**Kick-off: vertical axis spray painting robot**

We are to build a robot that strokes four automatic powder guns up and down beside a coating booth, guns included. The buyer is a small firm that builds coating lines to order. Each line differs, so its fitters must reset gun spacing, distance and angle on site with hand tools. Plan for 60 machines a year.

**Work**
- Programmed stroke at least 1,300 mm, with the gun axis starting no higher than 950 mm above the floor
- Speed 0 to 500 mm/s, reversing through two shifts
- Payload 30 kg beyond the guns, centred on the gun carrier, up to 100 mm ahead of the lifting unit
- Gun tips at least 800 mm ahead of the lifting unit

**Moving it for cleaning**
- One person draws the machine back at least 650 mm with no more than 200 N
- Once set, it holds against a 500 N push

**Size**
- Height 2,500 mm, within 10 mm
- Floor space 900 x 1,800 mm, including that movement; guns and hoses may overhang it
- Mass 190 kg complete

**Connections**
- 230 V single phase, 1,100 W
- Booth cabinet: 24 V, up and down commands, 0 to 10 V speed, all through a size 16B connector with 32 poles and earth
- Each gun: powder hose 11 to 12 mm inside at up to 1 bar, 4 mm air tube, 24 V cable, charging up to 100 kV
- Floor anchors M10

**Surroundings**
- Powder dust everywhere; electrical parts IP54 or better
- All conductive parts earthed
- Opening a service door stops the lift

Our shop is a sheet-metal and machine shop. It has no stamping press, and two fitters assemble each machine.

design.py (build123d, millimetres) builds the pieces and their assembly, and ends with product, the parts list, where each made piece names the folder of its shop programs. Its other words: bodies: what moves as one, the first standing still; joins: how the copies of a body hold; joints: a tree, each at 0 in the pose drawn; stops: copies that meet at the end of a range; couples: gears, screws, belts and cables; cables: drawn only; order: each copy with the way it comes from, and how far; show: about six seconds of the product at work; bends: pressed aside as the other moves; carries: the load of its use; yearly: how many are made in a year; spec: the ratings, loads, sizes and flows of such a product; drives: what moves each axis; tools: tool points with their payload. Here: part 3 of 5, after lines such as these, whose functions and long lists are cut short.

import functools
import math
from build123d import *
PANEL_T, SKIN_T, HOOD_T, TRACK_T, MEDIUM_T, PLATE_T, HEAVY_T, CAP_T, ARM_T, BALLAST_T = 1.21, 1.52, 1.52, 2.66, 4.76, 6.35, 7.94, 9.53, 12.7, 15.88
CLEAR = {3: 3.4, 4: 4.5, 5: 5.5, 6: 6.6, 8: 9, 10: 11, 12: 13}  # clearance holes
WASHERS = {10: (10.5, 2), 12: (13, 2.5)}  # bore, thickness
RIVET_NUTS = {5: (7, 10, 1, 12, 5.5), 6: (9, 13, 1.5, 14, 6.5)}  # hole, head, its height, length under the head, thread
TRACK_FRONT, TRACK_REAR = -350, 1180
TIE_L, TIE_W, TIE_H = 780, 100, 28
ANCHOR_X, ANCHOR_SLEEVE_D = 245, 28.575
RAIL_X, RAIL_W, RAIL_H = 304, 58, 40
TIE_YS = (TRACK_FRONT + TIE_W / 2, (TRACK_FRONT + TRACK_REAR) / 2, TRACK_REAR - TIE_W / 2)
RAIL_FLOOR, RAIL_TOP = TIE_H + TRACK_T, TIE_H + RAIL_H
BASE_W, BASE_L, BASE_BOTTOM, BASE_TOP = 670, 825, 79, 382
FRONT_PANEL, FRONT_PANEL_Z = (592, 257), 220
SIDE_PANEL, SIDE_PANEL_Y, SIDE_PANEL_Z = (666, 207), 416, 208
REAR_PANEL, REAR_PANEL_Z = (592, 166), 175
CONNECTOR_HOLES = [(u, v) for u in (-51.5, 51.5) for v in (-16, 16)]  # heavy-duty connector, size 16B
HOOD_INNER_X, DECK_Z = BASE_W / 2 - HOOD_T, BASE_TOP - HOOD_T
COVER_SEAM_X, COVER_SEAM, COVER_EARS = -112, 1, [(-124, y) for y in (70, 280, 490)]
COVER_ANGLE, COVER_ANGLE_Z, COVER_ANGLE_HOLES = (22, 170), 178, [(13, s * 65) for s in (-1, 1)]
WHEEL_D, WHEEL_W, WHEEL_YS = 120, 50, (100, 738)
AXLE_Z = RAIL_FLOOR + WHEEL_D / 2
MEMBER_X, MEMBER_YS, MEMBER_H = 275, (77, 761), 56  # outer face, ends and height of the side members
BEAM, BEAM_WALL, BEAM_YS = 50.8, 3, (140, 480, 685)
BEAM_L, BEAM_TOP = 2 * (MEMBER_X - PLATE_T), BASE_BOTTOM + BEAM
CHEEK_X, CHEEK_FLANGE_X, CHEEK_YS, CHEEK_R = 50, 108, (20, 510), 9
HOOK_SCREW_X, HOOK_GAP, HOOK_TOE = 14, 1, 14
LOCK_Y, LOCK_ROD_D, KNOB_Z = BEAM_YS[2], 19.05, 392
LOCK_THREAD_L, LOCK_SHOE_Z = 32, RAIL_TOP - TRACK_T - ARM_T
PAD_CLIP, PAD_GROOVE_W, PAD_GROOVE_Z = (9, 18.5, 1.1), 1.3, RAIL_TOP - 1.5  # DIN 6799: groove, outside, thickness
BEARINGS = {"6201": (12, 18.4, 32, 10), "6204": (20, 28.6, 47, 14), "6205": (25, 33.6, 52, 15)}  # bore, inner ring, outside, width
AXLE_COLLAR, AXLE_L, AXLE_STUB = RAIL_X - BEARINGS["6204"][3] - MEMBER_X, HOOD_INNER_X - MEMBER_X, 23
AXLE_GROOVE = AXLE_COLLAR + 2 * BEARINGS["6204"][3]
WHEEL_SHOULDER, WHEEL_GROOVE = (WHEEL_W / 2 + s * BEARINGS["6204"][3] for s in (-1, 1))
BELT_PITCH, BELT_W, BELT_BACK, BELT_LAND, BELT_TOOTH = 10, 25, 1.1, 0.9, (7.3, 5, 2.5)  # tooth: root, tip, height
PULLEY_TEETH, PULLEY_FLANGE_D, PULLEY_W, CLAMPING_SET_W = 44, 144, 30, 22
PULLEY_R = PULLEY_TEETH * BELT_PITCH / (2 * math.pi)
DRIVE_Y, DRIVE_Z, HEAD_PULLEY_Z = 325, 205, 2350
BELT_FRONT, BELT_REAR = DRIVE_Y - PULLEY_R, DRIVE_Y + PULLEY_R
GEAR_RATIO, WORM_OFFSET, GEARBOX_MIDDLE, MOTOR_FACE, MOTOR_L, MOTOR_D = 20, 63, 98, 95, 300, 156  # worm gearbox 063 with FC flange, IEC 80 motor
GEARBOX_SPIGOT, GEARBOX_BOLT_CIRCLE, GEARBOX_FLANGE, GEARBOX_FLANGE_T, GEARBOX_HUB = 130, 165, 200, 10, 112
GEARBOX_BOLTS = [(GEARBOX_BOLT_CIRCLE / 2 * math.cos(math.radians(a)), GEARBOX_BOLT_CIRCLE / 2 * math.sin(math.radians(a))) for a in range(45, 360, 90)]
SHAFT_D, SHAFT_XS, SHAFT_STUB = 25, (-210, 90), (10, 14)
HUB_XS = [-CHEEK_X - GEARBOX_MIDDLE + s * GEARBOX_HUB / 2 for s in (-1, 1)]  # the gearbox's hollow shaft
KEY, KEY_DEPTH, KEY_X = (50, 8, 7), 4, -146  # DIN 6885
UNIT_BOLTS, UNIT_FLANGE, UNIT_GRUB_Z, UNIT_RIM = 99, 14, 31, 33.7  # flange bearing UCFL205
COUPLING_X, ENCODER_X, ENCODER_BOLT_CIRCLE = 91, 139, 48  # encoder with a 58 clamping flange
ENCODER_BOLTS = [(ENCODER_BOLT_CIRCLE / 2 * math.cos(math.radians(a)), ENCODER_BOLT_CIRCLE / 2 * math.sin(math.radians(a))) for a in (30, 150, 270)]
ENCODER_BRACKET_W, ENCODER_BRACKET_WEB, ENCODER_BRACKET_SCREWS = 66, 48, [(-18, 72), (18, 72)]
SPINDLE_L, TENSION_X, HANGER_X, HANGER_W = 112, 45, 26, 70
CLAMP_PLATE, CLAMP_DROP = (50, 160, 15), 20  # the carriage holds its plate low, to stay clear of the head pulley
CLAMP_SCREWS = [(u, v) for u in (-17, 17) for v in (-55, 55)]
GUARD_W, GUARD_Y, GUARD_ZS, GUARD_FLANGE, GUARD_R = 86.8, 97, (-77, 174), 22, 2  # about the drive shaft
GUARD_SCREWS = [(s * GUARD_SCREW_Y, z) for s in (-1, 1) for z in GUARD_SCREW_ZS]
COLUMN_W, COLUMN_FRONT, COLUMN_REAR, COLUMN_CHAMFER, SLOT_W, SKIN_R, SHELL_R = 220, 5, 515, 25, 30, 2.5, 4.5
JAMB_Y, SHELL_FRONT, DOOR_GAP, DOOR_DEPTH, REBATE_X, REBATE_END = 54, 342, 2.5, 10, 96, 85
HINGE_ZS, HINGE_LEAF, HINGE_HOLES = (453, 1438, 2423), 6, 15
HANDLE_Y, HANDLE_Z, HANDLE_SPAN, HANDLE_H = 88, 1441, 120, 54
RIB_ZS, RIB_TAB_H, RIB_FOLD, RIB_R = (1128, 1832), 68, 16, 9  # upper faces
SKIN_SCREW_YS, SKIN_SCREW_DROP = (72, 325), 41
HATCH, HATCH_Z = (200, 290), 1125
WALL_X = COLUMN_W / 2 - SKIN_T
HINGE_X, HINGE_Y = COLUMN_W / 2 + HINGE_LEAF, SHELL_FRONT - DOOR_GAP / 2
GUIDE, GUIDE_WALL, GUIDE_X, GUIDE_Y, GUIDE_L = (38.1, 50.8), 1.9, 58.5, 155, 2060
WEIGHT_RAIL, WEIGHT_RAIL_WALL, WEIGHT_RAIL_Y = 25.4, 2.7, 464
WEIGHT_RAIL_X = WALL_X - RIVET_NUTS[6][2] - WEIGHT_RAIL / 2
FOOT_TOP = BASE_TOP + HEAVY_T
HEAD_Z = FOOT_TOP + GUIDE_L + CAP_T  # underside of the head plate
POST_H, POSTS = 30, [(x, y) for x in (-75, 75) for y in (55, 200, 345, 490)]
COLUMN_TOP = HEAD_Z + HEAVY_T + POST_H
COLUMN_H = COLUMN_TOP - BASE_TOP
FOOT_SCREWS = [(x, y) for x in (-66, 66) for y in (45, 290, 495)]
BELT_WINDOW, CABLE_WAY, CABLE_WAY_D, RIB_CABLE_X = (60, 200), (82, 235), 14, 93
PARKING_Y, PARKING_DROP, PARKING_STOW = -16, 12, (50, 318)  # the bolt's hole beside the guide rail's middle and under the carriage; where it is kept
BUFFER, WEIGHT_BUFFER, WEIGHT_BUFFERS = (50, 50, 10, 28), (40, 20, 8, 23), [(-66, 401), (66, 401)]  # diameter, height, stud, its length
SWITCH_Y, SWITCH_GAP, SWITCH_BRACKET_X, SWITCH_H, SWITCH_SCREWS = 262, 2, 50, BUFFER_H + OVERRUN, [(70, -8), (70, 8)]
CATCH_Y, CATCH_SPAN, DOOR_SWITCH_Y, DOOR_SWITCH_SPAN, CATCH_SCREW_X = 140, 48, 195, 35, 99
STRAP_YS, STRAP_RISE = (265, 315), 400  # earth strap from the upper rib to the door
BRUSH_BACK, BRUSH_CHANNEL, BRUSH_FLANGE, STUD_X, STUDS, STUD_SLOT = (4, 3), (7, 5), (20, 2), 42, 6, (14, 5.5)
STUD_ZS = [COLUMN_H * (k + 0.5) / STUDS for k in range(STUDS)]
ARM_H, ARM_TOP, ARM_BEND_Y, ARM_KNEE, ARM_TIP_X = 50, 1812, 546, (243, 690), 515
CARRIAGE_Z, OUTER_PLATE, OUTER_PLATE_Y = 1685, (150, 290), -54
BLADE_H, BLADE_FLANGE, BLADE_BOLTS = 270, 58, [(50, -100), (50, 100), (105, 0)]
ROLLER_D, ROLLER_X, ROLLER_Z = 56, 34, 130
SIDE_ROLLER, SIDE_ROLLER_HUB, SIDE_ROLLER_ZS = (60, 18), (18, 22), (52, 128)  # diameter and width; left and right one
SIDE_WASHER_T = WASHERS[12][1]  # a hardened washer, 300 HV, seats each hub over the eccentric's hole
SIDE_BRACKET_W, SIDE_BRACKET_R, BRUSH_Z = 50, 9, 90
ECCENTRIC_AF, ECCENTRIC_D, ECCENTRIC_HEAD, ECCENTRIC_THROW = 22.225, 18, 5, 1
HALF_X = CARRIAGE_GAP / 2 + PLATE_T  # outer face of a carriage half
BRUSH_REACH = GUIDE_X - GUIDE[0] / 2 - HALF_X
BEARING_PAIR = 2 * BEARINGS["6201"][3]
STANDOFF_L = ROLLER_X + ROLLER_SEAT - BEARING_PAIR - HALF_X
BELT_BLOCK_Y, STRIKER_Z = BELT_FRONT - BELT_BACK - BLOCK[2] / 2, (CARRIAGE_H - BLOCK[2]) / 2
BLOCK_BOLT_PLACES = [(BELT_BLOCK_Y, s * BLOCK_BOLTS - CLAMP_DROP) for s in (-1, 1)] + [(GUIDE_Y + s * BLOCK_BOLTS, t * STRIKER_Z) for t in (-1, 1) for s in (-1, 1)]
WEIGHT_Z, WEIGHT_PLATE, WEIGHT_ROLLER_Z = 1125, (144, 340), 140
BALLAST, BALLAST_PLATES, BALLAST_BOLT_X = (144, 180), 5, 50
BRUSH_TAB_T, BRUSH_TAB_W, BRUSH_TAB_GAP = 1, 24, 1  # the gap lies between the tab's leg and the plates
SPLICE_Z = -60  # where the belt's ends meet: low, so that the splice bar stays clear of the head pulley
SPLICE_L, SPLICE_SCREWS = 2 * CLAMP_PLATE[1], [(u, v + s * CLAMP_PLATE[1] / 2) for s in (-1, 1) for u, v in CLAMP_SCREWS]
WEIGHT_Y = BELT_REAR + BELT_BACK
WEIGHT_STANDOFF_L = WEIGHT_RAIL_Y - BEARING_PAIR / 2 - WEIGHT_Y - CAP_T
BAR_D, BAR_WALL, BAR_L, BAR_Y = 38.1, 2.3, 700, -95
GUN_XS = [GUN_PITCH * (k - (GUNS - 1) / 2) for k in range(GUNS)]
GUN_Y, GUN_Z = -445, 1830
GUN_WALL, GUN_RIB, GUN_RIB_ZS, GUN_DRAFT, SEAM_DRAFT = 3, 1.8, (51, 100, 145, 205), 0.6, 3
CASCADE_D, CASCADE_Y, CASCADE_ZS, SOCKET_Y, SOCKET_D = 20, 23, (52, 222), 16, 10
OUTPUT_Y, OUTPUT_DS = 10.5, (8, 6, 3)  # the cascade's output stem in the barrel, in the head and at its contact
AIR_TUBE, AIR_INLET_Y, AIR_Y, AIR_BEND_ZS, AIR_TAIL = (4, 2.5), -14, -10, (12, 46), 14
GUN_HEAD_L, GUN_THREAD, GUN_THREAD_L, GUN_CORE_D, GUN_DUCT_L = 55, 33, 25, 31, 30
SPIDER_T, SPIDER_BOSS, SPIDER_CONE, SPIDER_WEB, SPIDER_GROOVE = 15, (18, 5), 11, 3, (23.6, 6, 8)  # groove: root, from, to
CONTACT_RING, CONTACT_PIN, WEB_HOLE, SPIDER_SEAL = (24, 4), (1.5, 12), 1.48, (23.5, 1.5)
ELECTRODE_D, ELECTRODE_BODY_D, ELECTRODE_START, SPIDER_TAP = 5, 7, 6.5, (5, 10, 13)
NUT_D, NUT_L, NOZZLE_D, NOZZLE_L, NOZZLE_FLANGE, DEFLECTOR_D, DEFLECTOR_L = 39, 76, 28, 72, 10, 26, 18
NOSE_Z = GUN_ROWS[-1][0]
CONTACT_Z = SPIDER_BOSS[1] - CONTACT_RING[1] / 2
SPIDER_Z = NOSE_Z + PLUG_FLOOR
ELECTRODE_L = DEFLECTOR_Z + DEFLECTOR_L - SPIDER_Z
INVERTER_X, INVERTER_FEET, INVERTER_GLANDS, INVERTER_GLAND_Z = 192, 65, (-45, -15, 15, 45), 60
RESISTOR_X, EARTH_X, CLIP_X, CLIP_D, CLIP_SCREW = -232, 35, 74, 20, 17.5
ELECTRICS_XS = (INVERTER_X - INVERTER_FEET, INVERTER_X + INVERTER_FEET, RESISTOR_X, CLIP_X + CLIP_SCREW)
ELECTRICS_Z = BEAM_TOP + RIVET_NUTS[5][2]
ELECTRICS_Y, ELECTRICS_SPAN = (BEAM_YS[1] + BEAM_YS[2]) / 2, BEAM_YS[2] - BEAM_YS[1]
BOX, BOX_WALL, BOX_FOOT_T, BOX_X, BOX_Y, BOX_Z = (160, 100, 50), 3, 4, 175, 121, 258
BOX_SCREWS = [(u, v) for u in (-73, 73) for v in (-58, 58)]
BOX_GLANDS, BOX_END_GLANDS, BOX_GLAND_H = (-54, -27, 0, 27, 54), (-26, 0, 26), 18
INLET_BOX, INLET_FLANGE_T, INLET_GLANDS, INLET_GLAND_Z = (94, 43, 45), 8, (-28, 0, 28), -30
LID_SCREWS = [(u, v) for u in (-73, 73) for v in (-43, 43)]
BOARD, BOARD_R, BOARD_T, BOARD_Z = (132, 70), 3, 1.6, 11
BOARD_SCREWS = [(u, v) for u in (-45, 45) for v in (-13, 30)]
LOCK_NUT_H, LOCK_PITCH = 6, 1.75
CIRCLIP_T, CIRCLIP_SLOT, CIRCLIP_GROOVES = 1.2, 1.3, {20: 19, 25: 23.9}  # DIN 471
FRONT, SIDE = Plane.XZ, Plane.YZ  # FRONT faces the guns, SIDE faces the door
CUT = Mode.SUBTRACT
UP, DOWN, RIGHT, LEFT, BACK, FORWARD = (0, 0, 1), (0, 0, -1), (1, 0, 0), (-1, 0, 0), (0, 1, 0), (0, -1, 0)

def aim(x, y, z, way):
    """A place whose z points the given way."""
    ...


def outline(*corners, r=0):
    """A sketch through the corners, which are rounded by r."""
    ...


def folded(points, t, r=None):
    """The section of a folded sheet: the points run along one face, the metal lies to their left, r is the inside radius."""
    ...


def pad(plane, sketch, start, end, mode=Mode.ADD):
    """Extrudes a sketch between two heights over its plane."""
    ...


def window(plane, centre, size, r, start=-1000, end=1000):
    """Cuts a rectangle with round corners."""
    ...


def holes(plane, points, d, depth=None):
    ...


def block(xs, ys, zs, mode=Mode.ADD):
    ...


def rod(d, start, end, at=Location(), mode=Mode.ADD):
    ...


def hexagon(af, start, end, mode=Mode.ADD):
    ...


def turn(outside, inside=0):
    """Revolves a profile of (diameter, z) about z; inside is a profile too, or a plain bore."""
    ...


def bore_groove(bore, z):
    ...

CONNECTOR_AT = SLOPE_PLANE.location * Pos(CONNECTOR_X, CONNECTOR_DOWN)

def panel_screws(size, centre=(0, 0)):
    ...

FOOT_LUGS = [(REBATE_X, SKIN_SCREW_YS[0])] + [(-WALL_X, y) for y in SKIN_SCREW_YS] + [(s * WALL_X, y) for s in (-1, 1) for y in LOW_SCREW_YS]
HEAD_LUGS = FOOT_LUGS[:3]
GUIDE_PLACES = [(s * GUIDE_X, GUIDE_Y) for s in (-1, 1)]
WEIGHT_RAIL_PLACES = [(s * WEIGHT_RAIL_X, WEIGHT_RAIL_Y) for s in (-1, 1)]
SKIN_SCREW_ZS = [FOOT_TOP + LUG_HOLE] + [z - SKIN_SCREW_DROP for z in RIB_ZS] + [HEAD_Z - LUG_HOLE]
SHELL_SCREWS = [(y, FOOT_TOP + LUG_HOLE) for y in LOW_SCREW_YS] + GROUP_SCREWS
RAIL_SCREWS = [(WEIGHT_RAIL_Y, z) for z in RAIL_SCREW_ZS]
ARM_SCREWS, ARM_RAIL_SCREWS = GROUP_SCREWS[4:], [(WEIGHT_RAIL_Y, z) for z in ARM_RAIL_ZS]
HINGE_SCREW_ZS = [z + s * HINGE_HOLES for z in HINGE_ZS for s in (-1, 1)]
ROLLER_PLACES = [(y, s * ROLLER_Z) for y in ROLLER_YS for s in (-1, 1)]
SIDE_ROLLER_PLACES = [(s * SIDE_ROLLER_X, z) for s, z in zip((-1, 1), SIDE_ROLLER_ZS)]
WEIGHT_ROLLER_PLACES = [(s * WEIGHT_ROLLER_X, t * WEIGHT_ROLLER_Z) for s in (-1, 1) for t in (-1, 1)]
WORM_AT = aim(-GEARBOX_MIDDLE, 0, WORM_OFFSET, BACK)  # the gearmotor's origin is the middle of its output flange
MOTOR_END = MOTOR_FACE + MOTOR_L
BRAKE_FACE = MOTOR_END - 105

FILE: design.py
def make_motor_brake():
    with BuildPart() as brake:
        rod(103, BRAKE_FACE, BRAKE_FACE + 43, WORM_AT)
        rod(80, BRAKE_FACE, BRAKE_FACE + 7.2, WORM_AT, CUT)
        rod(31, BRAKE_FACE, MOTOR_END, WORM_AT, CUT)
    return brake.part


def make_motor_cowl():
    with BuildPart() as cowl:
        rod(MOTOR_D, BRAKE_FACE, MOTOR_END, WORM_AT)
        fillet(cowl.edges().filter_by(GeomType.CIRCLE).sort_by(Axis.Y)[-1], 8)
        rod(MOTOR_D - 8, BRAKE_FACE, MOTOR_END - 3, WORM_AT, CUT)
        with BuildSketch(Plane(WORM_AT).offset(MOTOR_END)):  # air grille
            with PolarLocations(40, 16):
                SlotOverall(44, 6)
        extrude(amount=-3, mode=CUT)
    return cowl.part


def toothed_rim():
    """The rim of an AT10 pulley with its two flanges."""
    root, tip, height = BELT_TOOTH
    outer = PULLEY_R - BELT_LAND - 0.05
    groove = [(-root / 2 - 0.2, outer), (-tip / 2 - 0.2, outer - height - 0.2), (tip / 2 + 0.2, outer - height - 0.2), (root / 2 + 0.2, outer)]
    angles = [(2 * math.pi * k / PULLEY_TEETH + u / PULLEY_R, r) for k in range(PULLEY_TEETH) for u, r in groove]
    with BuildPart() as rim:
        pad(Plane.XY, outline(*[(r * math.cos(a), r * math.sin(a)) for a, r in angles]), -PULLEY_W / 2, PULLEY_W / 2)
        for s in (-1, 1):
            rod(PULLEY_FLANGE_D, s * (PULLEY_W / 2 - 1.5), s * PULLEY_W / 2)
    return rim.part


def make_drive_pulley():
    with BuildPart() as pulley:
        add(toothed_rim())
        Hole(50 / 2)
    return pulley.part


def make_head_pulley():
    _, _, seat, width = BEARINGS["6205"]
    with BuildPart() as pulley:
        add(toothed_rim())
        rod(72, -width - 5, width + 7)
        Hole(46 / 2)
        rod(seat - 0.02, -width, 2 * width, mode=CUT)
        bore_groove(seat, width)
    return pulley.part


def make_clamping_set():
    with BuildPart() as ring:
        turn([(50.04, -CLAMPING_SET_W / 2), (50.04, CLAMPING_SET_W / 2)], SHAFT_D - 0.04)  # drawn tight
        with Locations((0, 0, 13.5)):
            with PolarLocations(19, 8):
                Cylinder(4.25, 5)
    return ring.part


def belt_point(s, h):
    """The point (y, z) that lies s along the belt, counted upward from the carriage, and h outside the pitch line."""
    run, half = HEAD_PULLEY_Z - DRIVE_Z, math.pi * PULLEY_R
    second, s = divmod((s + CARRIAGE_Z - DRIVE_Z) % (2 * (run + half)), run + half)
    angle = max(s - run, 0) / PULLEY_R
    y, z = -(PULLEY_R + h) * math.cos(angle), min(s, run) + (PULLEY_R + h) * math.sin(angle)
    return (-y, run - z) if second else (y, z)


def make_belt():
    """Each end has 16 teeth and four screws under the splice bar on the counterweight; drawn as one loop"""
    root, tip, height = BELT_TOOTH
    run = HEAD_PULLEY_Z - DRIVE_Z
    tooth = [(-root / 2, -BELT_LAND), (-tip / 2, -BELT_LAND - height), (tip / 2, -BELT_LAND - height), (root / 2, -BELT_LAND)]
    inside = Wire.make_polygon([belt_point((k + 0.5) * BELT_PITCH + u, h) for k in range(2 * run // BELT_PITCH + PULLEY_TEETH) for u, h in tooth])
    outside = (Pos(0, run / 2) * SlotCenterToCenter(run, 2 * (PULLEY_R + BELT_BACK), rotation=90)).wire()
    with BuildPart() as belt:
        pad(SIDE, Face(outside, [inside]), -BELT_W / 2, BELT_W / 2)
    return belt.part


def toothed_plate(length, screws):
    """z = 0 is the belt's back."""
    (w, _, t), (root, tip, height) = CLAMP_PLATE, BELT_TOOTH
    land = BELT_BACK + BELT_LAND
    with BuildPart() as clamp:
        block((-w / 2, w / 2), (-length / 2, length / 2), (land, land + t))
        with BuildSketch(SIDE):
            with Locations((0, land)):
                with GridLocations(BELT_PITCH, 0, length // BELT_PITCH, 1):
                    Polygon((-root / 2 - 0.1, 0), (root / 2 + 0.1, 0), (tip / 2 + 0.05, height + 0.1), (-tip / 2 - 0.05, height + 0.1), align=None)
        extrude(amount=w, both=True, mode=CUT)
        holes(Plane.XY, screws, CLEAR[8])
    return clamp.part


def make_belt_clamp():
    return toothed_plate(CLAMP_PLATE[1], CLAMP_SCREWS)


def make_splice_bar():
    return toothed_plate(SPLICE_L, SPLICE_SCREWS)


def make_flange_bearing_housing():
    with BuildPart() as housing:
        with BuildSketch():
            Polygon((-UNIT_BOLTS / 2 - 5.8, -14.3), (-12.7, -31.5), (12.7, -31.5), (UNIT_BOLTS / 2 + 5.8, -14.3), (UNIT_BOLTS / 2 + 5.8, 14.3), (12.7, 31.5), (-12.7, 31.5), (-UNIT_BOLTS / 2 - 5.8, 14.3), align=None)
            Circle(34)
            with GridLocations(UNIT_BOLTS, 0, 2, 1):
                Circle(15.5)
        extrude(amount=UNIT_FLANGE)
        rod(63, UNIT_FLANGE, 27)
        rod(58, 0, 7, mode=CUT)
        Hole(UNIT_RIM / 2 + 0.05)
        holes(Plane.XY, [(-UNIT_BOLTS / 2, 0), (UNIT_BOLTS / 2, 0)], 16)
    return housing.part


GRUBS_AT = [Rot(0, 0, a) * aim(SHAFT_D / 2 + 6, 0, UNIT_GRUB_Z, RIGHT) for a in (30, 150)]


def make_flange_bearing_ring():
    with BuildPart() as ring:
        turn([(UNIT_RIM - 1.2, 1.7), (UNIT_RIM, 2.3), (UNIT_RIM, 35.2), (UNIT_RIM - 1.2, 35.8)], SHAFT_D)
        for at in GRUBS_AT:
            rod(6, -10, 0, at, CUT)
    return ring.part


def make_coupling():
    bellows = [(d, 10 + 1.5 * k) for k, d in enumerate([19, 24] * 4 + [19])]
    with BuildPart() as coupling:
        turn([(25, 0), (25, 10), *bellows, (25, 22), (25, 32)], SHAFT_STUB[0])
    return coupling.part


def make_encoder_body():
    with BuildPart() as body:
        turn([(36, -10), (36, 0), (58, 0), (58, 43), (54, 45)])
        rod(10.1, -10, 30, mode=CUT)
        rod(14, 20, 40, aim(0, 0, 30, FORWARD))  # cable outlet
        holes(Plane.XY, ENCODER_BOLTS, 4, 8)
    return body.part


def make_encoder_shaft():
    with BuildPart() as shaft:
        rod(SHAFT_STUB[0], -30, 29.9)
    return shaft.part


def make_side_roller():
    (d, w), (hub_d, hub_w) = SIDE_ROLLER, SIDE_ROLLER_HUB
    start, end = (hub_w - w) / 2, (hub_w + w) / 2
    with BuildPart() as roller:
        turn([(d - 3, start), (d, start + 1.5), (d, end - 1.5), (d - 3, end)], hub_d + 0.1)
    return roller.part


def make_side_roller_hub():
    with BuildPart() as hub:
        turn([(SIDE_ROLLER_HUB[0], 0), SIDE_ROLLER_HUB], 12)
    return hub.part


def make_buffer_stud(size):
    d, _, stud_d, length = size
    with BuildPart() as stud:
        turn([(stud_d - 2, -length), (stud_d, 1 - length), (stud_d, 0), (d - 0.6, 0), (d - 0.6, 2)])
    return stud.part


def make_buffer_rubber(size):
    d, height = size[:2]
    with BuildPart() as rubber:
        turn([(d, 2), (d, height - 3), (d - 6, height)])
    return rubber.part



TERMINAL_WIRE, CLIP_H, CLIP_FOOT_T = (0, 26.5, 2.8), CLIP_D / 2 + 2.3, 1.8
INVERTER_GLAND_PLACES = [aim(x, ELECTRICS_SPAN / 2 - 10, INVERTER_GLAND_Z, BACK) for x in INVERTER_GLANDS]


def make_inverter():
    half = ELECTRICS_SPAN / 2
    with BuildPart() as inverter:
        block((-80, 80), (-half - 13, half + 13), (0, 4))
        with BuildSketch(FRONT):  # cooling fins
            with Locations((0, 22)):
                with GridLocations(14, 0, 12, 1):
                    Rectangle(3, 36)
        extrude(amount=half - 10, both=True)
        with BuildSketch(Plane.XY.offset(40)):
            RectangleRounded(160, 2 * half - 20, 10)
        extrude(amount=130)
        window(SIDE, (0, 100), (70, 60), 5, 78, 80)  # keypad, behind the side panel
        for at in INVERTER_GLAND_PLACES:
            rod(16, -10, 0, at, CUT)
        holes(Plane.XY, [(s * INVERTER_FEET, t * half) for s in (-1, 1) for t in (-1, 1)], CLEAR[5], 5)
    return inverter.part


def make_braking_resistor():
    half = ELECTRICS_SPAN / 2
    with BuildPart() as resistor:
        block((-30, 30), (-half - 10, half + 10), (0, 4))
        block((-30, 30), (10 - half, half - 10), (4, 30))
        for x in range(-24, 25, 8):
            block((x - 2, x + 2), (-half, half), (27, 30), CUT)
        holes(Plane.XY, [(0, -half), (0, half)], CLEAR[5], 5)
    return resistor.part


BOX_GLAND_PLACES = [aim(x, -BOX[1] / 2, BOX_GLAND_H, FORWARD) for x in BOX_GLANDS] + [aim(-BOX[0] / 2, y, BOX_GLAND_H, LEFT) for y in BOX_END_GLANDS]
INLET_GLAND_PLACES = [aim(x, INLET_BOX[1] / 2, INLET_GLAND_Z, BACK) for x in INLET_GLANDS]


def make_board_box():
    with BuildPart() as box:
        with BuildSketch():
            RectangleRounded(*BOX[:2], 6)
        extrude(amount=BOX[2])
        for u, v in BOX_SCREWS:  # its feet keep the screws outside the sealed room
            block((u - 7, u + 7), (0, v + math.copysign(7, v)), (0, BOX_FOOT_T))
        window(Plane.XY, (0, 0), (BOX[0] - 2 * BOX_WALL, BOX[1] - 2 * BOX_WALL), 3, BOX_WALL, BOX[2])
        for u, v in LID_SCREWS:
            rod(10, BOX_WALL, BOX[2], Pos(u, v))
        for u, v in BOARD_SCREWS:
            rod(7, BOX_WALL, BOARD_Z, Pos(u, v))
        holes(Plane.XY.offset(BOX[2]), LID_SCREWS, 4, 12)
        holes(Plane.XY.offset(BOARD_Z), BOARD_SCREWS, 3, 7)
        holes(Plane.XY, BOX_SCREWS, CLEAR[5])
        for place in BOX_GLAND_PLACES:
            rod(16, -BOX_WALL, 0, place, CUT)
    return box.part


def make_box_lid():
    with BuildPart() as lid:
        with BuildSketch():
            RectangleRounded(*BOX[:2], 6)
        extrude(amount=4)
        holes(Plane.XY, LID_SCREWS, CLEAR[4])
    return lid.part


def make_cable_gland():
    with BuildPart() as gland:
        turn([(16, -7), (16, 0), (18, 0), (18, 17), (13, 23)])
        hexagon(19, 1, 5.5)
        hexagon(19, 6.5, 15)
        Hole(10 / 2)
    return gland.part


def make_proximity_switch():
    with BuildPart() as switch:
        turn([(10.5, 0), (10.5, 2), (12, 2), (12, 40), (9, 40), (7, 45)])
    return switch.part


def make_door_switch():
    with BuildPart() as switch:
        block((-7, 7), (-22, 22), (0, 3))
        block((-7, 7), (-12, 12), (0, 20))
        holes(Plane.XY, [(0, s * DOOR_SWITCH_SPAN / 2) for s in (-1, 1)], CLEAR[3])
    return switch.part


def make_cable_bush():
    with BuildPart() as bush:
        turn([(CABLE_WAY_D - 1, -17), (CABLE_WAY_D + 0.08, -15), (CABLE_WAY_D + 0.08, 0), (17, 0), (17, 1.5)], 11.5)
    return bush.part


def make_earth_terminal():
    with BuildPart() as terminal:
        with BuildSketch():
            Circle(6)
            with Locations((0, 9)):
                Rectangle(4.8, 10)
        extrude(amount=1)
        rod(6.7, 13, TERMINAL_WIRE[1], aim(0, 0, TERMINAL_WIRE[2], BACK))
        holes(Plane.XY, [(0, 0)], 6.4)
    return terminal.part


def make_earthing_brush():
    """The carriage runs on plastic rollers; this leads its charge to the guide rail."""
    with BuildPart() as brush:
        turn([(7, -16), (8, -15.5), (8, 5), (5, 5), (5, BRUSH_REACH)])
    return brush.part


def make_weight_brush():
    """Under the head of a ballast bolt; with any number of plates, its fibres lead the counterweight's charge to the inner face of a rail."""
    leg = BALLAST[0] / 2 + BRUSH_TAB_GAP + BRUSH_TAB_T - BALLAST_BOLT_X
    face, middle = WEIGHT_RAIL_X - WEIGHT_RAIL / 2 - BALLAST_BOLT_X, WEIGHT_RAIL_Y - WEIGHT_Y
    with BuildPart() as brush:
        pad(FRONT, folded([(-13, -BRUSH_TAB_T), (leg, -BRUSH_TAB_T), (leg, middle + 6)], BRUSH_TAB_T), -BRUSH_TAB_W / 2, BRUSH_TAB_W / 2)
        block((leg, face), (-10, 10), (middle - 4.5, middle + 4.5))
        holes(Plane.XY, [(0, 0)], CLEAR[12])
    return brush.part


def make_cable_clip():
    with BuildPart() as clip:
        rod(2 * CLIP_H, -6, 6, aim(0, 0, CLIP_H, BACK))
        block((0, CLIP_SCREW + 6), (-6, 6), (0, CLIP_FOOT_T))
        holes(FRONT, [(0, CLIP_H)], CLIP_D)
        holes(Plane.XY, [(CLIP_SCREW, 0)], 5.3)
    return clip.part


def make_connector_housing():
    with BuildPart() as housing:
        with BuildSketch():
            RectangleRounded(113, 43, 5)
        extrude(amount=4)
        with BuildSketch():
            RectangleRounded(89, 43, 4)
        extrude(amount=28)
        for s in (-1, 1):
            pad(SIDE, outline((7, 13), (5, 24), (-30, 36), (-38, 30), (-33, 23), (-6, 10), r=2), s * 46 - 1.5, s * 46 + 1.5)
        rod(12, -58, 58, aim(0, -33, 30, RIGHT))
        window(Plane.XY, (0, 0), (84, 34), 2)
        holes(Plane.XY, CONNECTOR_HOLES, CLEAR[4], 5)
    return housing.part


def make_inlet_box():
    """It seals the wiring side of the insert; the connector's screws draw it against the wall, and its glands grip the cables."""
    with BuildPart() as box:
        for length, depth in ((113, INLET_FLANGE_T), (INLET_BOX[0], INLET_BOX[2])):
            with BuildSketch(Plane.XY.offset(-HOOD_T)):
                RectangleRounded(length, INLET_BOX[1], 5)
            extrude(amount=-depth)
        window(Plane.XY, (0, 0), [size - 2 * BOX_WALL for size in INLET_BOX[:2]], 2, BOX_WALL - HOOD_T - INLET_BOX[2], 0)
        holes(Plane.XY, CONNECTOR_HOLES, 4)
        for place in INLET_GLAND_PLACES:
            rod(16, -BOX_WALL, 0, place, CUT)
    return box.part


def make_connector_insert():
    with BuildPart() as insert:
        with BuildSketch(Plane.XY.offset(-12)):
            RectangleRounded(84, 34, 2)
        extrude(amount=38)
        with Locations((0, 0, 26)):
            with GridLocations(9, 12, 8, 2):
                Hole(1.5, 10)
    return insert.part


def make_cascade():
    """Multiplier and series resistor are cast in one with the output stem, which ends in a sprung contact."""
    stem, neck, contact = OUTPUT_DS
    knee, shoulder = NOSE_Z - 15, NOSE_Z - GUN_WALL - 1
    with BuildPart() as cascade:
        rod(CASCADE_D, *CASCADE_ZS, Pos(0, CASCADE_Y))
        chamfer(cascade.edges().filter_by(GeomType.CIRCLE), 1)
        for y, z in ((CASCADE_Y - stem / 2, CASCADE_ZS[1]), (OUTPUT_Y, knee)):
            with BuildSketch(Plane((0, y, z))):
                Circle(stem / 2)
        loft()
        rod(stem, knee, shoulder, Pos(0, OUTPUT_Y))
        rod(neck, shoulder, NOSE_Z + GUN_DUCT_L - 1, Pos(0, OUTPUT_Y))
        rod(contact, shoulder, SPIDER_Z + SPIDER_BOSS[1] - CONTACT_RING[1], Pos(0, OUTPUT_Y))
    return cascade.part


def make_air_tube():
    """Its tail takes the push-in coupling of the rinsing air line."""
    with BuildPart() as tube:
        with BuildLine(SIDE):
            Line((AIR_INLET_Y, -AIR_TAIL), (AIR_INLET_Y, AIR_BEND_ZS[0]))
            Spline((AIR_INLET_Y, AIR_BEND_ZS[0]), (AIR_Y, AIR_BEND_ZS[1]), tangents=((0, 1), (0, 1)))
            Line((AIR_Y, AIR_BEND_ZS[1]), (AIR_Y, NOSE_Z + AIR_TAIL))
        with BuildSketch(Plane((0, AIR_INLET_Y, -AIR_TAIL))):
            Circle(AIR_TUBE[0] / 2)
            Circle(AIR_TUBE[1] / 2, mode=CUT)
        sweep()
    return tube.part


def make_spider_seal():
    bore, cord = SPIDER_SEAL
    with BuildPart() as seal:
        Torus((bore + cord) / 2, cord / 2)
    return seal.part


def make_contact_pin():
    with BuildPart() as pin:
        rod(CONTACT_PIN[0], 0, CONTACT_PIN[1])
    return pin.part


def make_gun_socket():
    with BuildPart() as socket:
        turn([(13, -3), (13, 0), (SOCKET_D, 0), (SOCKET_D, 12)])
        rod(8, -3, 4, mode=CUT)
    return socket.part


def make_electrode():
    """Spider and deflector are screwed against its shoulders. Its sprung tail bears on the contact pin; rinsing air enters there and leaves round the needle."""
    tail, front = CONTACT_Z + CONTACT_PIN[0] / 2, ELECTRODE_L - DEFLECTOR_L
    body = [(ELECTRODE_D, SPIDER_T), (ELECTRODE_BODY_D, SPIDER_T), (ELECTRODE_BODY_D, front), (ELECTRODE_D, front)]
    with BuildPart() as electrode:
        turn([(ELECTRODE_D - 1, ELECTRODE_START), (ELECTRODE_D, ELECTRODE_START + 0.5), *body, (ELECTRODE_D, ELECTRODE_L - 1)], 3)
        turn([(0.8, tail), (0.8, ELECTRODE_L + 1), (0.4, ELECTRODE_L + 4)])
        for z in (SPIDER_T, front - 4):  # they centre the needle
            block((-2, 2), (-0.3, 0.3), (z, z + 4))
    return electrode.part


# ---------------------------------------------------------------- bought fittings


def hinge_leaf(side):
    """The leaf on that side of the pin, 50 high with holes on a 30 square."""
    with BuildPart() as leaf:
        with BuildSketch(SIDE):
            with Locations((side * 14, 0)):
                RectangleRounded(28, 50, 3)
        extrude(amount=-HINGE_LEAF)
        rod(2 * HINGE_LEAF, -25, 25)
        for start, end in [(-12.6, 12.6)] if side > 0 else [(-25, -12.5), (12.5, 25)]:
            rod(2 * HINGE_LEAF + 0.4, start, end, mode=CUT)
        rod(5 if side > 0 else 5.1, -25, 25, mode=Mode.ADD if side > 0 else CUT)
        with Locations(*[aim(0, side * HINGE_HOLES, s * HINGE_HOLES, RIGHT) for s in (-1, 1)]):
            CounterSinkHole(CLEAR[5] / 2, 11.2 / 2, counter_sink_angle=90)
    return leaf.part


def make_fixed_leaf():
    return hinge_leaf(1)


def make_door_leaf():
    return hinge_leaf(-1)


def make_handle():
    h = HANDLE_SPAN / 2 + 9
    with BuildPart() as handle:
        pad(FRONT, folded([(0, -h), (HANDLE_H, -h), (HANDLE_H, h), (0, h)], 18, 8), -10, 10)
        fillet([edge for face in handle.faces().filter_by(Axis.Y) for edge in face.edges() if edge.center().X > 1], 5)
        holes(SIDE, [(0, s * HANDLE_SPAN / 2) for s in (-1, 1)], 6, 13)
    return handle.part


def make_door_catch():
    with BuildPart() as catch:
        block((-8.6, 8.6), (-30, 30), (0, 3))
        block((-8.6, 8.6), (-17.5, 17.5), (0, 17))
        block((0, WALL_X - CATCH_SCREW_X), (-15.5, 15.5), (3, 14))  # the poles
        with BuildSketch():
            with GridLocations(0, CATCH_SPAN, 1, 2):
                SlotOverall(6, 3.5)
        extrude(amount=3, mode=CUT)
    return catch.part


def make_cap_post():
    with BuildPart() as post:
        hexagon(10, 0, POST_H)
        rod(6, -10, 0)
        rod(6, POST_H - 12, POST_H, mode=CUT)
    return post.part


def make_lock_knob():
    d, h, hub, hub_h = 63, 42, 24, 21
    with BuildPart() as knob:
        with BuildSketch(Plane.XY.offset(hub_h)) as star:
            Circle(d / 2)
            with PolarLocations(0.56 * d, 7):
                Circle(0.15 * d, mode=CUT)
            fillet(star.vertices(), 0.06 * d)
        extrude(amount=h - hub_h)
        with Locations((0, 0, h - 0.9 * d)):
            Sphere(0.9 * d, mode=Mode.INTERSECT)  # domed top
        rod(hub, 0, hub_h)
        rod(12, 0, 22, mode=CUT)
    return knob.part


def make_bar_plug():
    bore = BAR_D - 2 * BAR_WALL
    with BuildPart() as plug:
        turn([(bore - 2, -13), (bore + 0.08, -11), (bore + 0.08, 0), (BAR_D, 0), (BAR_D, 3), (BAR_D - 4, 5)])
        rod(bore - 6, -13, 0, mode=CUT)
    return plug.part


# ---------------------------------------------------------------- where each copy stands

SIDES = (-1, 1)
OUT = {-1: LEFT, 1: RIGHT}
WHEELS_AT = [aim(s * MEMBER_X, y, AXLE_Z, OUT[s]) for s in SIDES for y in WHEEL_YS]
ROLLERS_AT = [aim(s * HALF_X, y, CARRIAGE_Z + z, OUT[s]) for s in SIDES for y, z in ROLLER_PLACES]
WEIGHT_ROLLERS_AT = [aim(x, WEIGHT_Y + CAP_T, WEIGHT_Z + z, BACK) for x, z in WEIGHT_ROLLER_PLACES]
ECCENTRICS_AT = [at * Pos(0, 0, -PLATE_T) for at in ROLLERS_AT] + [at * Pos(0, 0, -CAP_T) for at in WEIGHT_ROLLERS_AT]
BRUSH_AT = aim(HALF_X, GUIDE_Y, CARRIAGE_Z + BRUSH_Z, RIGHT)

ROLLER_BEARINGS_AT = [at * Pos(0, 0, STANDOFF_L) for at in ROLLERS_AT] + [at * Pos(0, 0, WEIGHT_STANDOFF_L) for at in WEIGHT_ROLLERS_AT]
FLIP = Rot(180, 0, 0)
SIDE_BRACKETS_AT = [Pos(0, GUIDE_Y, CARRIAGE_Z) * turned for turned in (FLIP, Rot())]
SIDE_ROLLERS_AT = [at * aim(x, SIDE_ROLLER_HUB[1] / 2, z, FORWARD) for at in SIDE_BRACKETS_AT for x, z in SIDE_ROLLER_PLACES]
SIDE_WASHERS_AT = [at * Pos(0, 0, -SIDE_WASHER_T) for at in SIDE_ROLLERS_AT]
GEARMOTOR_AT = Pos(-CHEEK_X, DRIVE_Y, DRIVE_Z)
SHAFT_AT, SPINDLE_AT = aim(0, DRIVE_Y, DRIVE_Z, RIGHT), aim(0, DRIVE_Y, HEAD_PULLEY_Z, RIGHT)
BOX_AT = aim(BOX_X, BOX_Y, BOX_Z, FORWARD)
CLAMP_AT, SPLICE_AT = aim(0, BELT_FRONT - BELT_BACK, CARRIAGE_Z - CLAMP_DROP, BACK), aim(0, WEIGHT_Y, WEIGHT_Z + SPLICE_Z, FORWARD)
ENDS_AT = [Pos(0, 0, FOOT_TOP), Pos(0, 0, HEAD_Z)]  # foot and head carry the same buffer and switch, one upside down
BUFFERS_AT = [ENDS_AT[0] * Pos(0, GUIDE_Y), ENDS_AT[1] * Pos(0, GUIDE_Y) * FLIP]
BRACKETS_AT = [ENDS_AT[0] * Pos(0, SWITCH_Y), ENDS_AT[1] * Pos(0, SWITCH_Y) * FLIP]
PANELS_AT = [(aim(0, 0, FRONT_PANEL_Z, FORWARD), FRONT_PANEL), (aim(0, BASE_L, REAR_PANEL_Z, BACK), REAR_PANEL)] + [(aim(s * BASE_W / 2, SIDE_PANEL_Y, SIDE_PANEL_Z, OUT[s]), SIDE_PANEL) for s in SIDES]
PANELS_AT.append((aim(0, COLUMN_REAR, HATCH_Z, BACK), HATCH))
PANEL_SCREWS_AT = [at * Pos(u, v) for at, size in PANELS_AT for u, v in panel_screws(size)]
COVER_ANGLES_AT = [Pos(-HOOD_INNER_X, HOOD_T, COVER_ANGLE_Z), Pos(-HOOD_INNER_X, BASE_L - HOOD_T, COVER_ANGLE_Z) * FLIP]
COVER_SCREWS_AT = [at * aim(0, u, v, LEFT) for at in COVER_ANGLES_AT for u, v in COVER_ANGLE_HOLES]
BRUSH_HOLDERS_AT = [Pos(0, COLUMN_FRONT + SKIN_T, BASE_TOP + COLUMN_H / 2) * Rot(0, a, 0) for a in (180, 0)]
STUDS_AT = [aim(s * STUD_X, COLUMN_FRONT, BASE_TOP + z, BACK) for s in SIDES for z in STUD_ZS]
CATCHES_AT = [Pos(CATCH_SCREW_X, CATCH_Y, z) for z in RIB_ZS]
DOOR_SWITCH_AT, INVERTER_AT = Pos(CATCH_SCREW_X, DOOR_SWITCH_Y, RIB_ZS[0]), Pos(INVERTER_X, ELECTRICS_Y, ELECTRICS_Z)
HOOK_NUTS_AT = [aim(s * HOOK_SCREW_X, y + t * BEAM / 2, BASE_BOTTOM + BEAM / 2, (0, t, 0)) for y, t in ((BEAM_YS[0], -1), (BEAM_YS[2], 1)) for s in SIDES]
HOOK_REACH = BEAM / 2 + RIVET_NUTS[6][2]
RAIL_NUTS_AT = [aim(s * (WEIGHT_RAIL_X + WEIGHT_RAIL / 2), y, z, OUT[s]) for s in SIDES for y, z in RAIL_SCREWS + ARM_RAIL_SCREWS[1:] * (s < 0)]
GUARD_SCREWS_AT = [aim(CHEEK_X, DRIVE_Y + u, DRIVE_Z + v, RIGHT) for u, v in GUARD_SCREWS]
EARTHS_AT = [Pos(EARTH_X, LOCK_Y, BEAM_TOP), Pos(RIB_CABLE_X, STRAP_YS[0], RIB_ZS[1]), aim(WALL_X, STRAP_YS[1], RIB_ZS[1] + STRAP_RISE, LEFT)]  # chassis, mast, door
GUNS_AT = [aim(x, GUN_Y, GUN_Z, FORWARD) for x in GUN_XS]

PLACES = {
    # track
    "Cross tie": [Pos(0, y, 0) for y in TIE_YS],
    "Anchor sleeve": [Pos(s * ANCHOR_X, y, 0) for y in TIE_YS for s in SIDES],
    "Floor rail": [Pos(s * RAIL_X, 0, TIE_H) for s in SIDES],
    "Lock rail": [Pos(0, 0, TIE_H)],
    "Front stop": [Pos(s * RAIL_X, TRACK_FRONT, TIE_H) for s in SIDES],
    "Rear stop": [Pos(s * RAIL_X, TRACK_REAR - MEDIUM_T, TIE_H) for s in SIDES],
    # chassis
    "Cross beam": [Pos(0, y, BASE_BOTTOM + BEAM / 2) * Rot(0, 0, a) for y, a in zip(BEAM_YS, (180, 0, 0))],
    "Side member": [Pos(-MEMBER_X, 0, 0), Pos(MEMBER_X - PLATE_T, 0, 0)],
    "Gearbox cheek": [Pos()],
    "Bearing cheek": [Pos()],
    "Lock bush": [Pos(0, LOCK_Y, BEAM_TOP)],
    "Foot nut": [aim(x, y, DECK_Z - PLATE_T, DOWN) * Rot(0, 0, 90) for x, y in FOOT_SCREWS],
    "Hook": [Pos(0, BEAM_YS[0] - HOOK_REACH, 0), Pos(0, BEAM_YS[2] + HOOK_REACH + PLATE_T, 0)],
    "Hook nut": HOOK_NUTS_AT,
    "Hook screw": [at * Pos(0, 0, RIVET_NUTS[6][2] + PLATE_T) for at in HOOK_NUTS_AT],
    "Wheel axle": WHEELS_AT,
    "Axle nut": [at * Pos(0, 0, -PLATE_T) * FLIP for at in WHEELS_AT],
    "Wheel": [at * Pos(0, 0, AXLE_COLLAR - WHEEL_SHOULDER) for at in WHEELS_AT],
    "Wheel bearing inner ring": [at * Pos(0, 0, AXLE_COLLAR + k * BEARINGS["6204"][3]) for at in WHEELS_AT for k in (0, 1)],
    "Wheel circlip": [at * Pos(0, 0, AXLE_GROOVE) for at in WHEELS_AT],
    "Wheel bore circlip": [at * Pos(0, 0, AXLE_GROOVE) for at in WHEELS_AT],
    "Lock rod": [Pos(0, LOCK_Y, 0)],
    "Lock pad": [Pos(0, LOCK_Y, RAIL_TOP)],
    "Pad clip": [Pos(0, LOCK_Y, PAD_GROOVE_Z) * Rot(0, 0, -90)],
    "Lock shoe": [Pos(0, LOCK_Y, LOCK_SHOE_Z)],
    "Lock rod nut": [Pos(0, LOCK_Y, KNOB_Z - LOCK_NUT_H)],
    "Lock knob": [Pos(0, LOCK_Y, KNOB_Z)],
    # drive
    **{name: [GEARMOTOR_AT] for name in ("Gearbox case", "Worm wheel", "Worm", "Motor stator", "Motor rotor", "Motor brake", "Motor cowl")},
    "Gearbox screw": [aim(PLATE_T - CHEEK_X, DRIVE_Y + u, DRIVE_Z + v, RIGHT) for u, v in GEARBOX_BOLTS],
    "Gearbox nut": [aim(-CHEEK_X - GEARBOX_FLANGE_T, DRIVE_Y + u, DRIVE_Z + v, LEFT) for u, v in GEARBOX_BOLTS],
    "Drive shaft": [SHAFT_AT],
    "Shaft key": [aim(KEY_X, DRIVE_Y + SHAFT_D / 2 - KEY_DEPTH, DRIVE_Z, BACK)],
    "Shaft circlip": [SHAFT_AT * Pos(0, 0, z) for z in (HUB_XS[0] - CIRCLIP_T, HUB_XS[1], -CLAMPING_SET_W / 2 - CIRCLIP_T)],
    "Drive pulley": [SHAFT_AT],
    "Clamping set": [SHAFT_AT],
    "Flange bearing housing": [SHAFT_AT * Pos(0, 0, CHEEK_X)],
    "Flange bearing ring": [SHAFT_AT * Pos(0, 0, CHEEK_X)],
    "Grub screw": [SHAFT_AT * Pos(0, 0, CHEEK_X) * at for at in GRUBS_AT],
    "Flange bearing washer": [SHAFT_AT * Pos(s * UNIT_BOLTS / 2, 0, CHEEK_X + UNIT_FLANGE) for s in SIDES],
    "Flange bearing bolt": [SHAFT_AT * Pos(s * UNIT_BOLTS / 2, 0, CHEEK_X + UNIT_FLANGE + WASHERS[12][1]) for s in SIDES],
    "Flange bearing nut": [SHAFT_AT * Pos(s * UNIT_BOLTS / 2, 0, CHEEK_X - PLATE_T) * FLIP for s in SIDES],
    "Pulley guard": [Pos(CHEEK_X - PLATE_T - GUARD_W / 2, DRIVE_Y, DRIVE_Z) * Rot(0, 0, a) for a in (0, 180)],
    "Guard nut": [at * Pos(0, 0, -PLATE_T - PANEL_T) * FLIP for at in GUARD_SCREWS_AT],
    "Guard screw": GUARD_SCREWS_AT,
    "Encoder coupling": [SHAFT_AT * Pos(0, 0, COUPLING_X)],
    "Encoder bracket": [Pos(0, DRIVE_Y, DRIVE_Z)],
    "Encoder bracket screw": [SHAFT_AT * Pos(u, v, CHEEK_X + TRACK_T) for u, v in ENCODER_BRACKET_SCREWS],
    "Encoder body": [SHAFT_AT * Pos(0, 0, ENCODER_X)],
    "Encoder shaft": [SHAFT_AT * Pos(0, 0, ENCODER_X)],
    "Encoder screw": [SHAFT_AT * Pos(u, v, ENCODER_X - TRACK_T) * FLIP for u, v in ENCODER_BOLTS],
    "Belt": [Pos(0, DRIVE_Y, DRIVE_Z)],
    "Belt clamp": [CLAMP_AT],
    "Splice bar": [SPLICE_AT],
    "Carriage clamp screw": [CLAMP_AT * Pos(u, v, BELT_BACK + BELT_LAND + CLAMP_PLATE[2]) for u, v in CLAMP_SCREWS],
    "Weight clamp screw": [SPLICE_AT * Pos(u, v, BELT_BACK + BELT_LAND + CLAMP_PLATE[2]) for u, v in SPLICE_SCREWS],
    # electrics
    "Inverter": [INVERTER_AT],
    "Braking resistor": [Pos(RESISTOR_X, ELECTRICS_Y, ELECTRICS_Z)],
    "Cable clip": [Pos(CLIP_X, y, ELECTRICS_Z) for y in BEAM_YS[1:]],
    "Electrics nut": [Pos(x, y, BEAM_TOP) for y in BEAM_YS[1:] for x in ELECTRICS_XS],
    "Electrics screw": [Pos(x, y, ELECTRICS_Z + foot) for y in BEAM_YS[1:] for x, foot in zip(ELECTRICS_XS, (4, 4, 4, CLIP_FOOT_T))],
    "Earth stud": EARTHS_AT,
    "Earth terminal": [at * Pos(0, 0, 1) for at in EARTHS_AT],
    "Earth nut": [at * Pos(0, 0, 2) for at in EARTHS_AT],
    "Box stand": [Pos(BOX_X, BOX_Y, BEAM_TOP)],
    "Board box": [BOX_AT],
    "Box screw": [BOX_AT * Pos(u, v, BOX_FOOT_T) for u, v in BOX_SCREWS],
    "Cable gland": [BOX_AT * at for at in BOX_GLAND_PLACES] + [INVERTER_AT * at for at in INVERTER_GLAND_PLACES] + [CONNECTOR_AT * at for at in INLET_GLAND_PLACES],
    "Cable bush": [Pos(*CABLE_WAY, FOOT_TOP)] + [Pos(RIB_CABLE_X, CABLE_WAY[1], z) for z in RIB_ZS],
    "Door switch": [DOOR_SWITCH_AT],
    "Interface board": [BOX_AT * Pos(0, 0, BOARD_Z)],
    "Board screw": [BOX_AT * Pos(u, v, BOARD_Z + BOARD_T) for u, v in BOARD_SCREWS],
    "Box lid": [BOX_AT * Pos(0, 0, BOX[2])],
    "Lid screw": [BOX_AT * Pos(u, v, BOX[2] + 4) for u, v in LID_SCREWS],
    "Connector housing": [CONNECTOR_AT],
    "Connector insert": [CONNECTOR_AT],
    "Inlet box": [CONNECTOR_AT],
    "Connector screw": [CONNECTOR_AT * Pos(u, v, 4) for u, v in CONNECTOR_HOLES],
    "Switch bracket": BRACKETS_AT,
    "Switch bracket screw": [at * Pos(x, y, TRACK_T) for at in BRACKETS_AT for x, y in SWITCH_SCREWS],
    "Proximity switch": [at * aim(HALF_X + SWITCH_GAP, 0, SWITCH_H, RIGHT) for at in BRACKETS_AT],
    "Switch nut": [at * aim(x, 0, SWITCH_H, way) for at in BRACKETS_AT for x, way in ((SWITCH_BRACKET_X, LEFT), (SWITCH_BRACKET_X + TRACK_T, RIGHT))],
    # base covers
    "Hood": [Pos()],
    "Motor cover": [Pos()],
    "Cover angle": COVER_ANGLES_AT,
    "Cover nut": [at * Pos(0, 0, -HOOD_T) * FLIP for at in COVER_SCREWS_AT],
    "Cover screw": [at * Pos(0, 0, HOOD_T) for at in COVER_SCREWS_AT] + [Pos(x, y, BASE_TOP) for x, y in COVER_EARS],
    "Front wall": [Pos()],
    "Rear wall": [Pos()],
    "Hood washer": [at * Pos(0, 0, AXLE_L + HOOD_T) for at in WHEELS_AT],
    "Hood screw": [at * Pos(0, 0, AXLE_L + HOOD_T + WASHERS[10][1]) for at in WHEELS_AT],
    "Front panel": [PANELS_AT[0][0]],
    "Rear panel": [PANELS_AT[1][0]],
    "Side panel": [at for at, _ in PANELS_AT[2:4]],
    "Ballast hatch": [PANELS_AT[4][0]],
    "Panel nut": [at * Pos(0, 0, -HOOD_T) * FLIP for at in PANEL_SCREWS_AT],
    "Panel screw": [at * Pos(0, 0, PANEL_T) for at in PANEL_SCREWS_AT],
    # mast
    "Foot plate": [Pos(0, 0, BASE_TOP)],
    "Foot screw": [Pos(x, y, FOOT_TOP) for x, y in FOOT_SCREWS],
    "Guide rail": [Pos(x, y, FOOT_TOP) for x, y in GUIDE_PLACES],
    "Weight rail": [Pos(x, y, FOOT_TOP) * Rot(0, 0, 180 * (x < 0)) for x, y in WEIGHT_RAIL_PLACES],
    "Rail nut": RAIL_NUTS_AT,
    "Guide cap": [Pos(x, y, FOOT_TOP + GUIDE_L) for x, y in GUIDE_PLACES],
    "Weight rail cap": [Pos(x, y, FOOT_TOP + GUIDE_L) for x, y in WEIGHT_RAIL_PLACES],
    "Left rib": [Pos(0, 0, z) for z in RIB_ZS],
    "Right rib": [Pos(0, 0, z) for z in RIB_ZS],
    "Rib tie": [Pos(0, 0, z) for z in RIB_ZS],
    "Parking bolt": [Pos(*PARKING_STOW, RIB_ZS[1])],
    "Lug": [aim(x, y, FOOT_TOP, RIGHT if x > 0 else LEFT) * Rot(0, 0, 180 * (x < 0)) for x, y in FOOT_LUGS] + [aim(x, y, HEAD_Z, RIGHT if x > 0 else LEFT) * Rot(0, 0, 180 * (x > 0)) for x, y in HEAD_LUGS],
    "Head plate": [Pos(0, 0, HEAD_Z)],
    "Head screw": [Pos(x, y, HEAD_Z + HEAVY_T) for x, y in GUIDE_PLACES + WEIGHT_RAIL_PLACES],
    "Hanger": [Pos(-HANGER_X - PLATE_T, DRIVE_Y, HEAD_Z), Pos(HANGER_X, DRIVE_Y, HEAD_Z)],
    "Spindle": [SPINDLE_AT],
    "Head pulley": [SPINDLE_AT],
    "Pulley bearing inner ring": [SPINDLE_AT * Pos(0, 0, z) for z in (-BEARINGS["6205"][3], 0)],
    "Pulley circlip": [SPINDLE_AT * Pos(0, 0, BEARINGS["6205"][3])],
    "Spindle circlip": [SPINDLE_AT * Pos(0, 0, z) for z in (-BEARINGS["6205"][3] - CIRCLIP_T, BEARINGS["6205"][3])],
    "Tension screw": [Pos(s * TENSION_X, DRIVE_Y, HEAD_Z + HEAVY_T) for s in SIDES],
    "Tension lock nut": [aim(s * TENSION_X, DRIVE_Y, HEAD_Z, DOWN) for s in SIDES],
    **dict.fromkeys(("Buffer stud", "Buffer rubber"), BUFFERS_AT),
    **dict.fromkeys(("Weight buffer stud", "Weight buffer rubber"), [Pos(x, y, FOOT_TOP) for x, y in WEIGHT_BUFFERS]),
    # column covers
    **{name: [Pos(0, 0, BASE_TOP)] for name in ("Right skin", "Left skin", "Rear shell", "Door")},
    "Skin screw": [aim(REBATE_X + SKIN_T, SKIN_SCREW_YS[0], z, RIGHT) for z in SKIN_SCREW_ZS] + [aim(-COLUMN_W / 2, y, z, LEFT) for y in SKIN_SCREW_YS for z in SKIN_SCREW_ZS],
    "Shell screw": [aim(s * COLUMN_W / 2, y, z, OUT[s]) for s in SIDES for y, z in SHELL_SCREWS if s > 0 or (y, z) not in ARM_SCREWS],
    "Rail screw": [aim(s * COLUMN_W / 2, y, z, OUT[s]) for s in SIDES for y, z in RAIL_SCREWS if s > 0 or (y, z) not in ARM_RAIL_SCREWS],
    "Slot brush": [Pos(0, COLUMN_FRONT + SKIN_T + BRUSH_CHANNEL[1] / 2, BASE_TOP + COLUMN_H / 2) * Rot(0, 0, a) for a in (180, 0)],
    "Brush holder": BRUSH_HOLDERS_AT,
    "Lip stud": STUDS_AT,
    "Lip nut": [at * Pos(0, 0, SKIN_T + BRUSH_FLANGE[1]) for at in STUDS_AT],
    "Cap post": [Pos(x, y, HEAD_Z + HEAVY_T) for x, y in POSTS],
    "Top cap": [Pos(0, 0, COLUMN_TOP)],
    "Cap screw": [Pos(x, y, COLUMN_TOP + SKIN_T) for x, y in POSTS],
    "Door gasket": [Pos(REBATE_X + SKIN_T, JAMB_Y + 0.5, BASE_TOP)],  # the edge of the door sinks 1.5 into its 4
    "Door catch": CATCHES_AT,
    "Catch screw": [at * Pos(0, s * CATCH_SPAN / 2, 3) for at in CATCHES_AT for s in SIDES] + [DOOR_SWITCH_AT * Pos(0, s * DOOR_SWITCH_SPAN / 2, 3) for s in SIDES],
    "Fixed leaf": [Pos(HINGE_X, HINGE_Y, z) for z in HINGE_ZS],
    "Door leaf": [Pos(HINGE_X, HINGE_Y, z) for z in HINGE_ZS],
    "Door leaf screw": [aim(HINGE_X, HINGE_Y - HINGE_HOLES, z, RIGHT) for z in HINGE_SCREW_ZS],
    "Door leaf nut": [aim(WALL_X, HINGE_Y - HINGE_HOLES, z, LEFT) for z in HINGE_SCREW_ZS],
    "Fixed leaf screw": [aim(HINGE_X, HINGE_Y + HINGE_HOLES, z, RIGHT) for z in HINGE_SCREW_ZS],
    "Fixed leaf nut": [aim(WALL_X, HINGE_Y + HINGE_HOLES, z, LEFT) for z in HINGE_SCREW_ZS],
    "Handle": [Pos(COLUMN_W / 2, HANDLE_Y, HANDLE_Z)],
    "Handle screw": [aim(WALL_X, HANDLE_Y, HANDLE_Z + s * HANDLE_SPAN / 2, LEFT) for s in SIDES],
    "Hose arm": [Pos(0, 0, ARM_TOP)],
    "Hose arm screw": [aim(-COLUMN_W / 2 - ARM_T, y, z, LEFT) for y, z in ARM_SCREWS],
    "Long arm screw": [aim(-COLUMN_W / 2 - ARM_T, y, z, LEFT) for y, z in ARM_RAIL_SCREWS],
    # carriage
    "Carriage half": [Pos(-HALF_X, 0, CARRIAGE_Z), Pos(HALF_X - PLATE_T, 0, CARRIAGE_Z)],
    "Carriage block": [aim(0, BELT_BLOCK_Y, CARRIAGE_Z - CLAMP_DROP, BACK)] + [Pos(0, GUIDE_Y, CARRIAGE_Z + s * STRIKER_Z) for s in SIDES],
    "Blade": [Pos(0, 0, CARRIAGE_Z) * Rot(0, a, 0) for a in (180, 0)],
    "Blade sleeve": [aim(s * MEDIUM_T, y, CARRIAGE_Z + z, OUT[s]) for s in SIDES for y, z in BLADE_BOLTS],
    "Carriage bolt": [aim(HALF_X, y, CARRIAGE_Z + z, RIGHT) for y, z in BLADE_BOLTS + BLOCK_BOLT_PLACES],
    "Carriage nut": [aim(-HALF_X, y, CARRIAGE_Z + z, LEFT) for y, z in BLADE_BOLTS + BLOCK_BOLT_PLACES],
    "Roller": [at * Pos(0, 0, ROLLER_X - HALF_X) for at in ROLLERS_AT],
    "Standoff": ROLLERS_AT,
    "Roller bolt": [at * Pos(0, 0, BEARING_PAIR) for at in ROLLER_BEARINGS_AT[:8]],
    "Roller bearing inner ring": [at * Pos(0, 0, z) for at in ROLLER_BEARINGS_AT for z in (0, BEARING_PAIR / 2)],
    "Eccentric": [Pos(0, 0, ECCENTRIC_THROW) * at * Rot(0, 0, 180 * (at.y_axis.direction.Z < 0)) for at in ECCENTRICS_AT]
    + [at * Pos(0, ECCENTRIC_THROW, -PLATE_T) for at in SIDE_WASHERS_AT],
    "Roller nut": [at * Pos(0, 0, -ECCENTRIC_HEAD) * FLIP for at in ECCENTRICS_AT] + [at * Pos(0, 0, SIDE_ROLLER_HUB[1]) for at in SIDE_ROLLERS_AT],
    "Side roller bracket": SIDE_BRACKETS_AT,
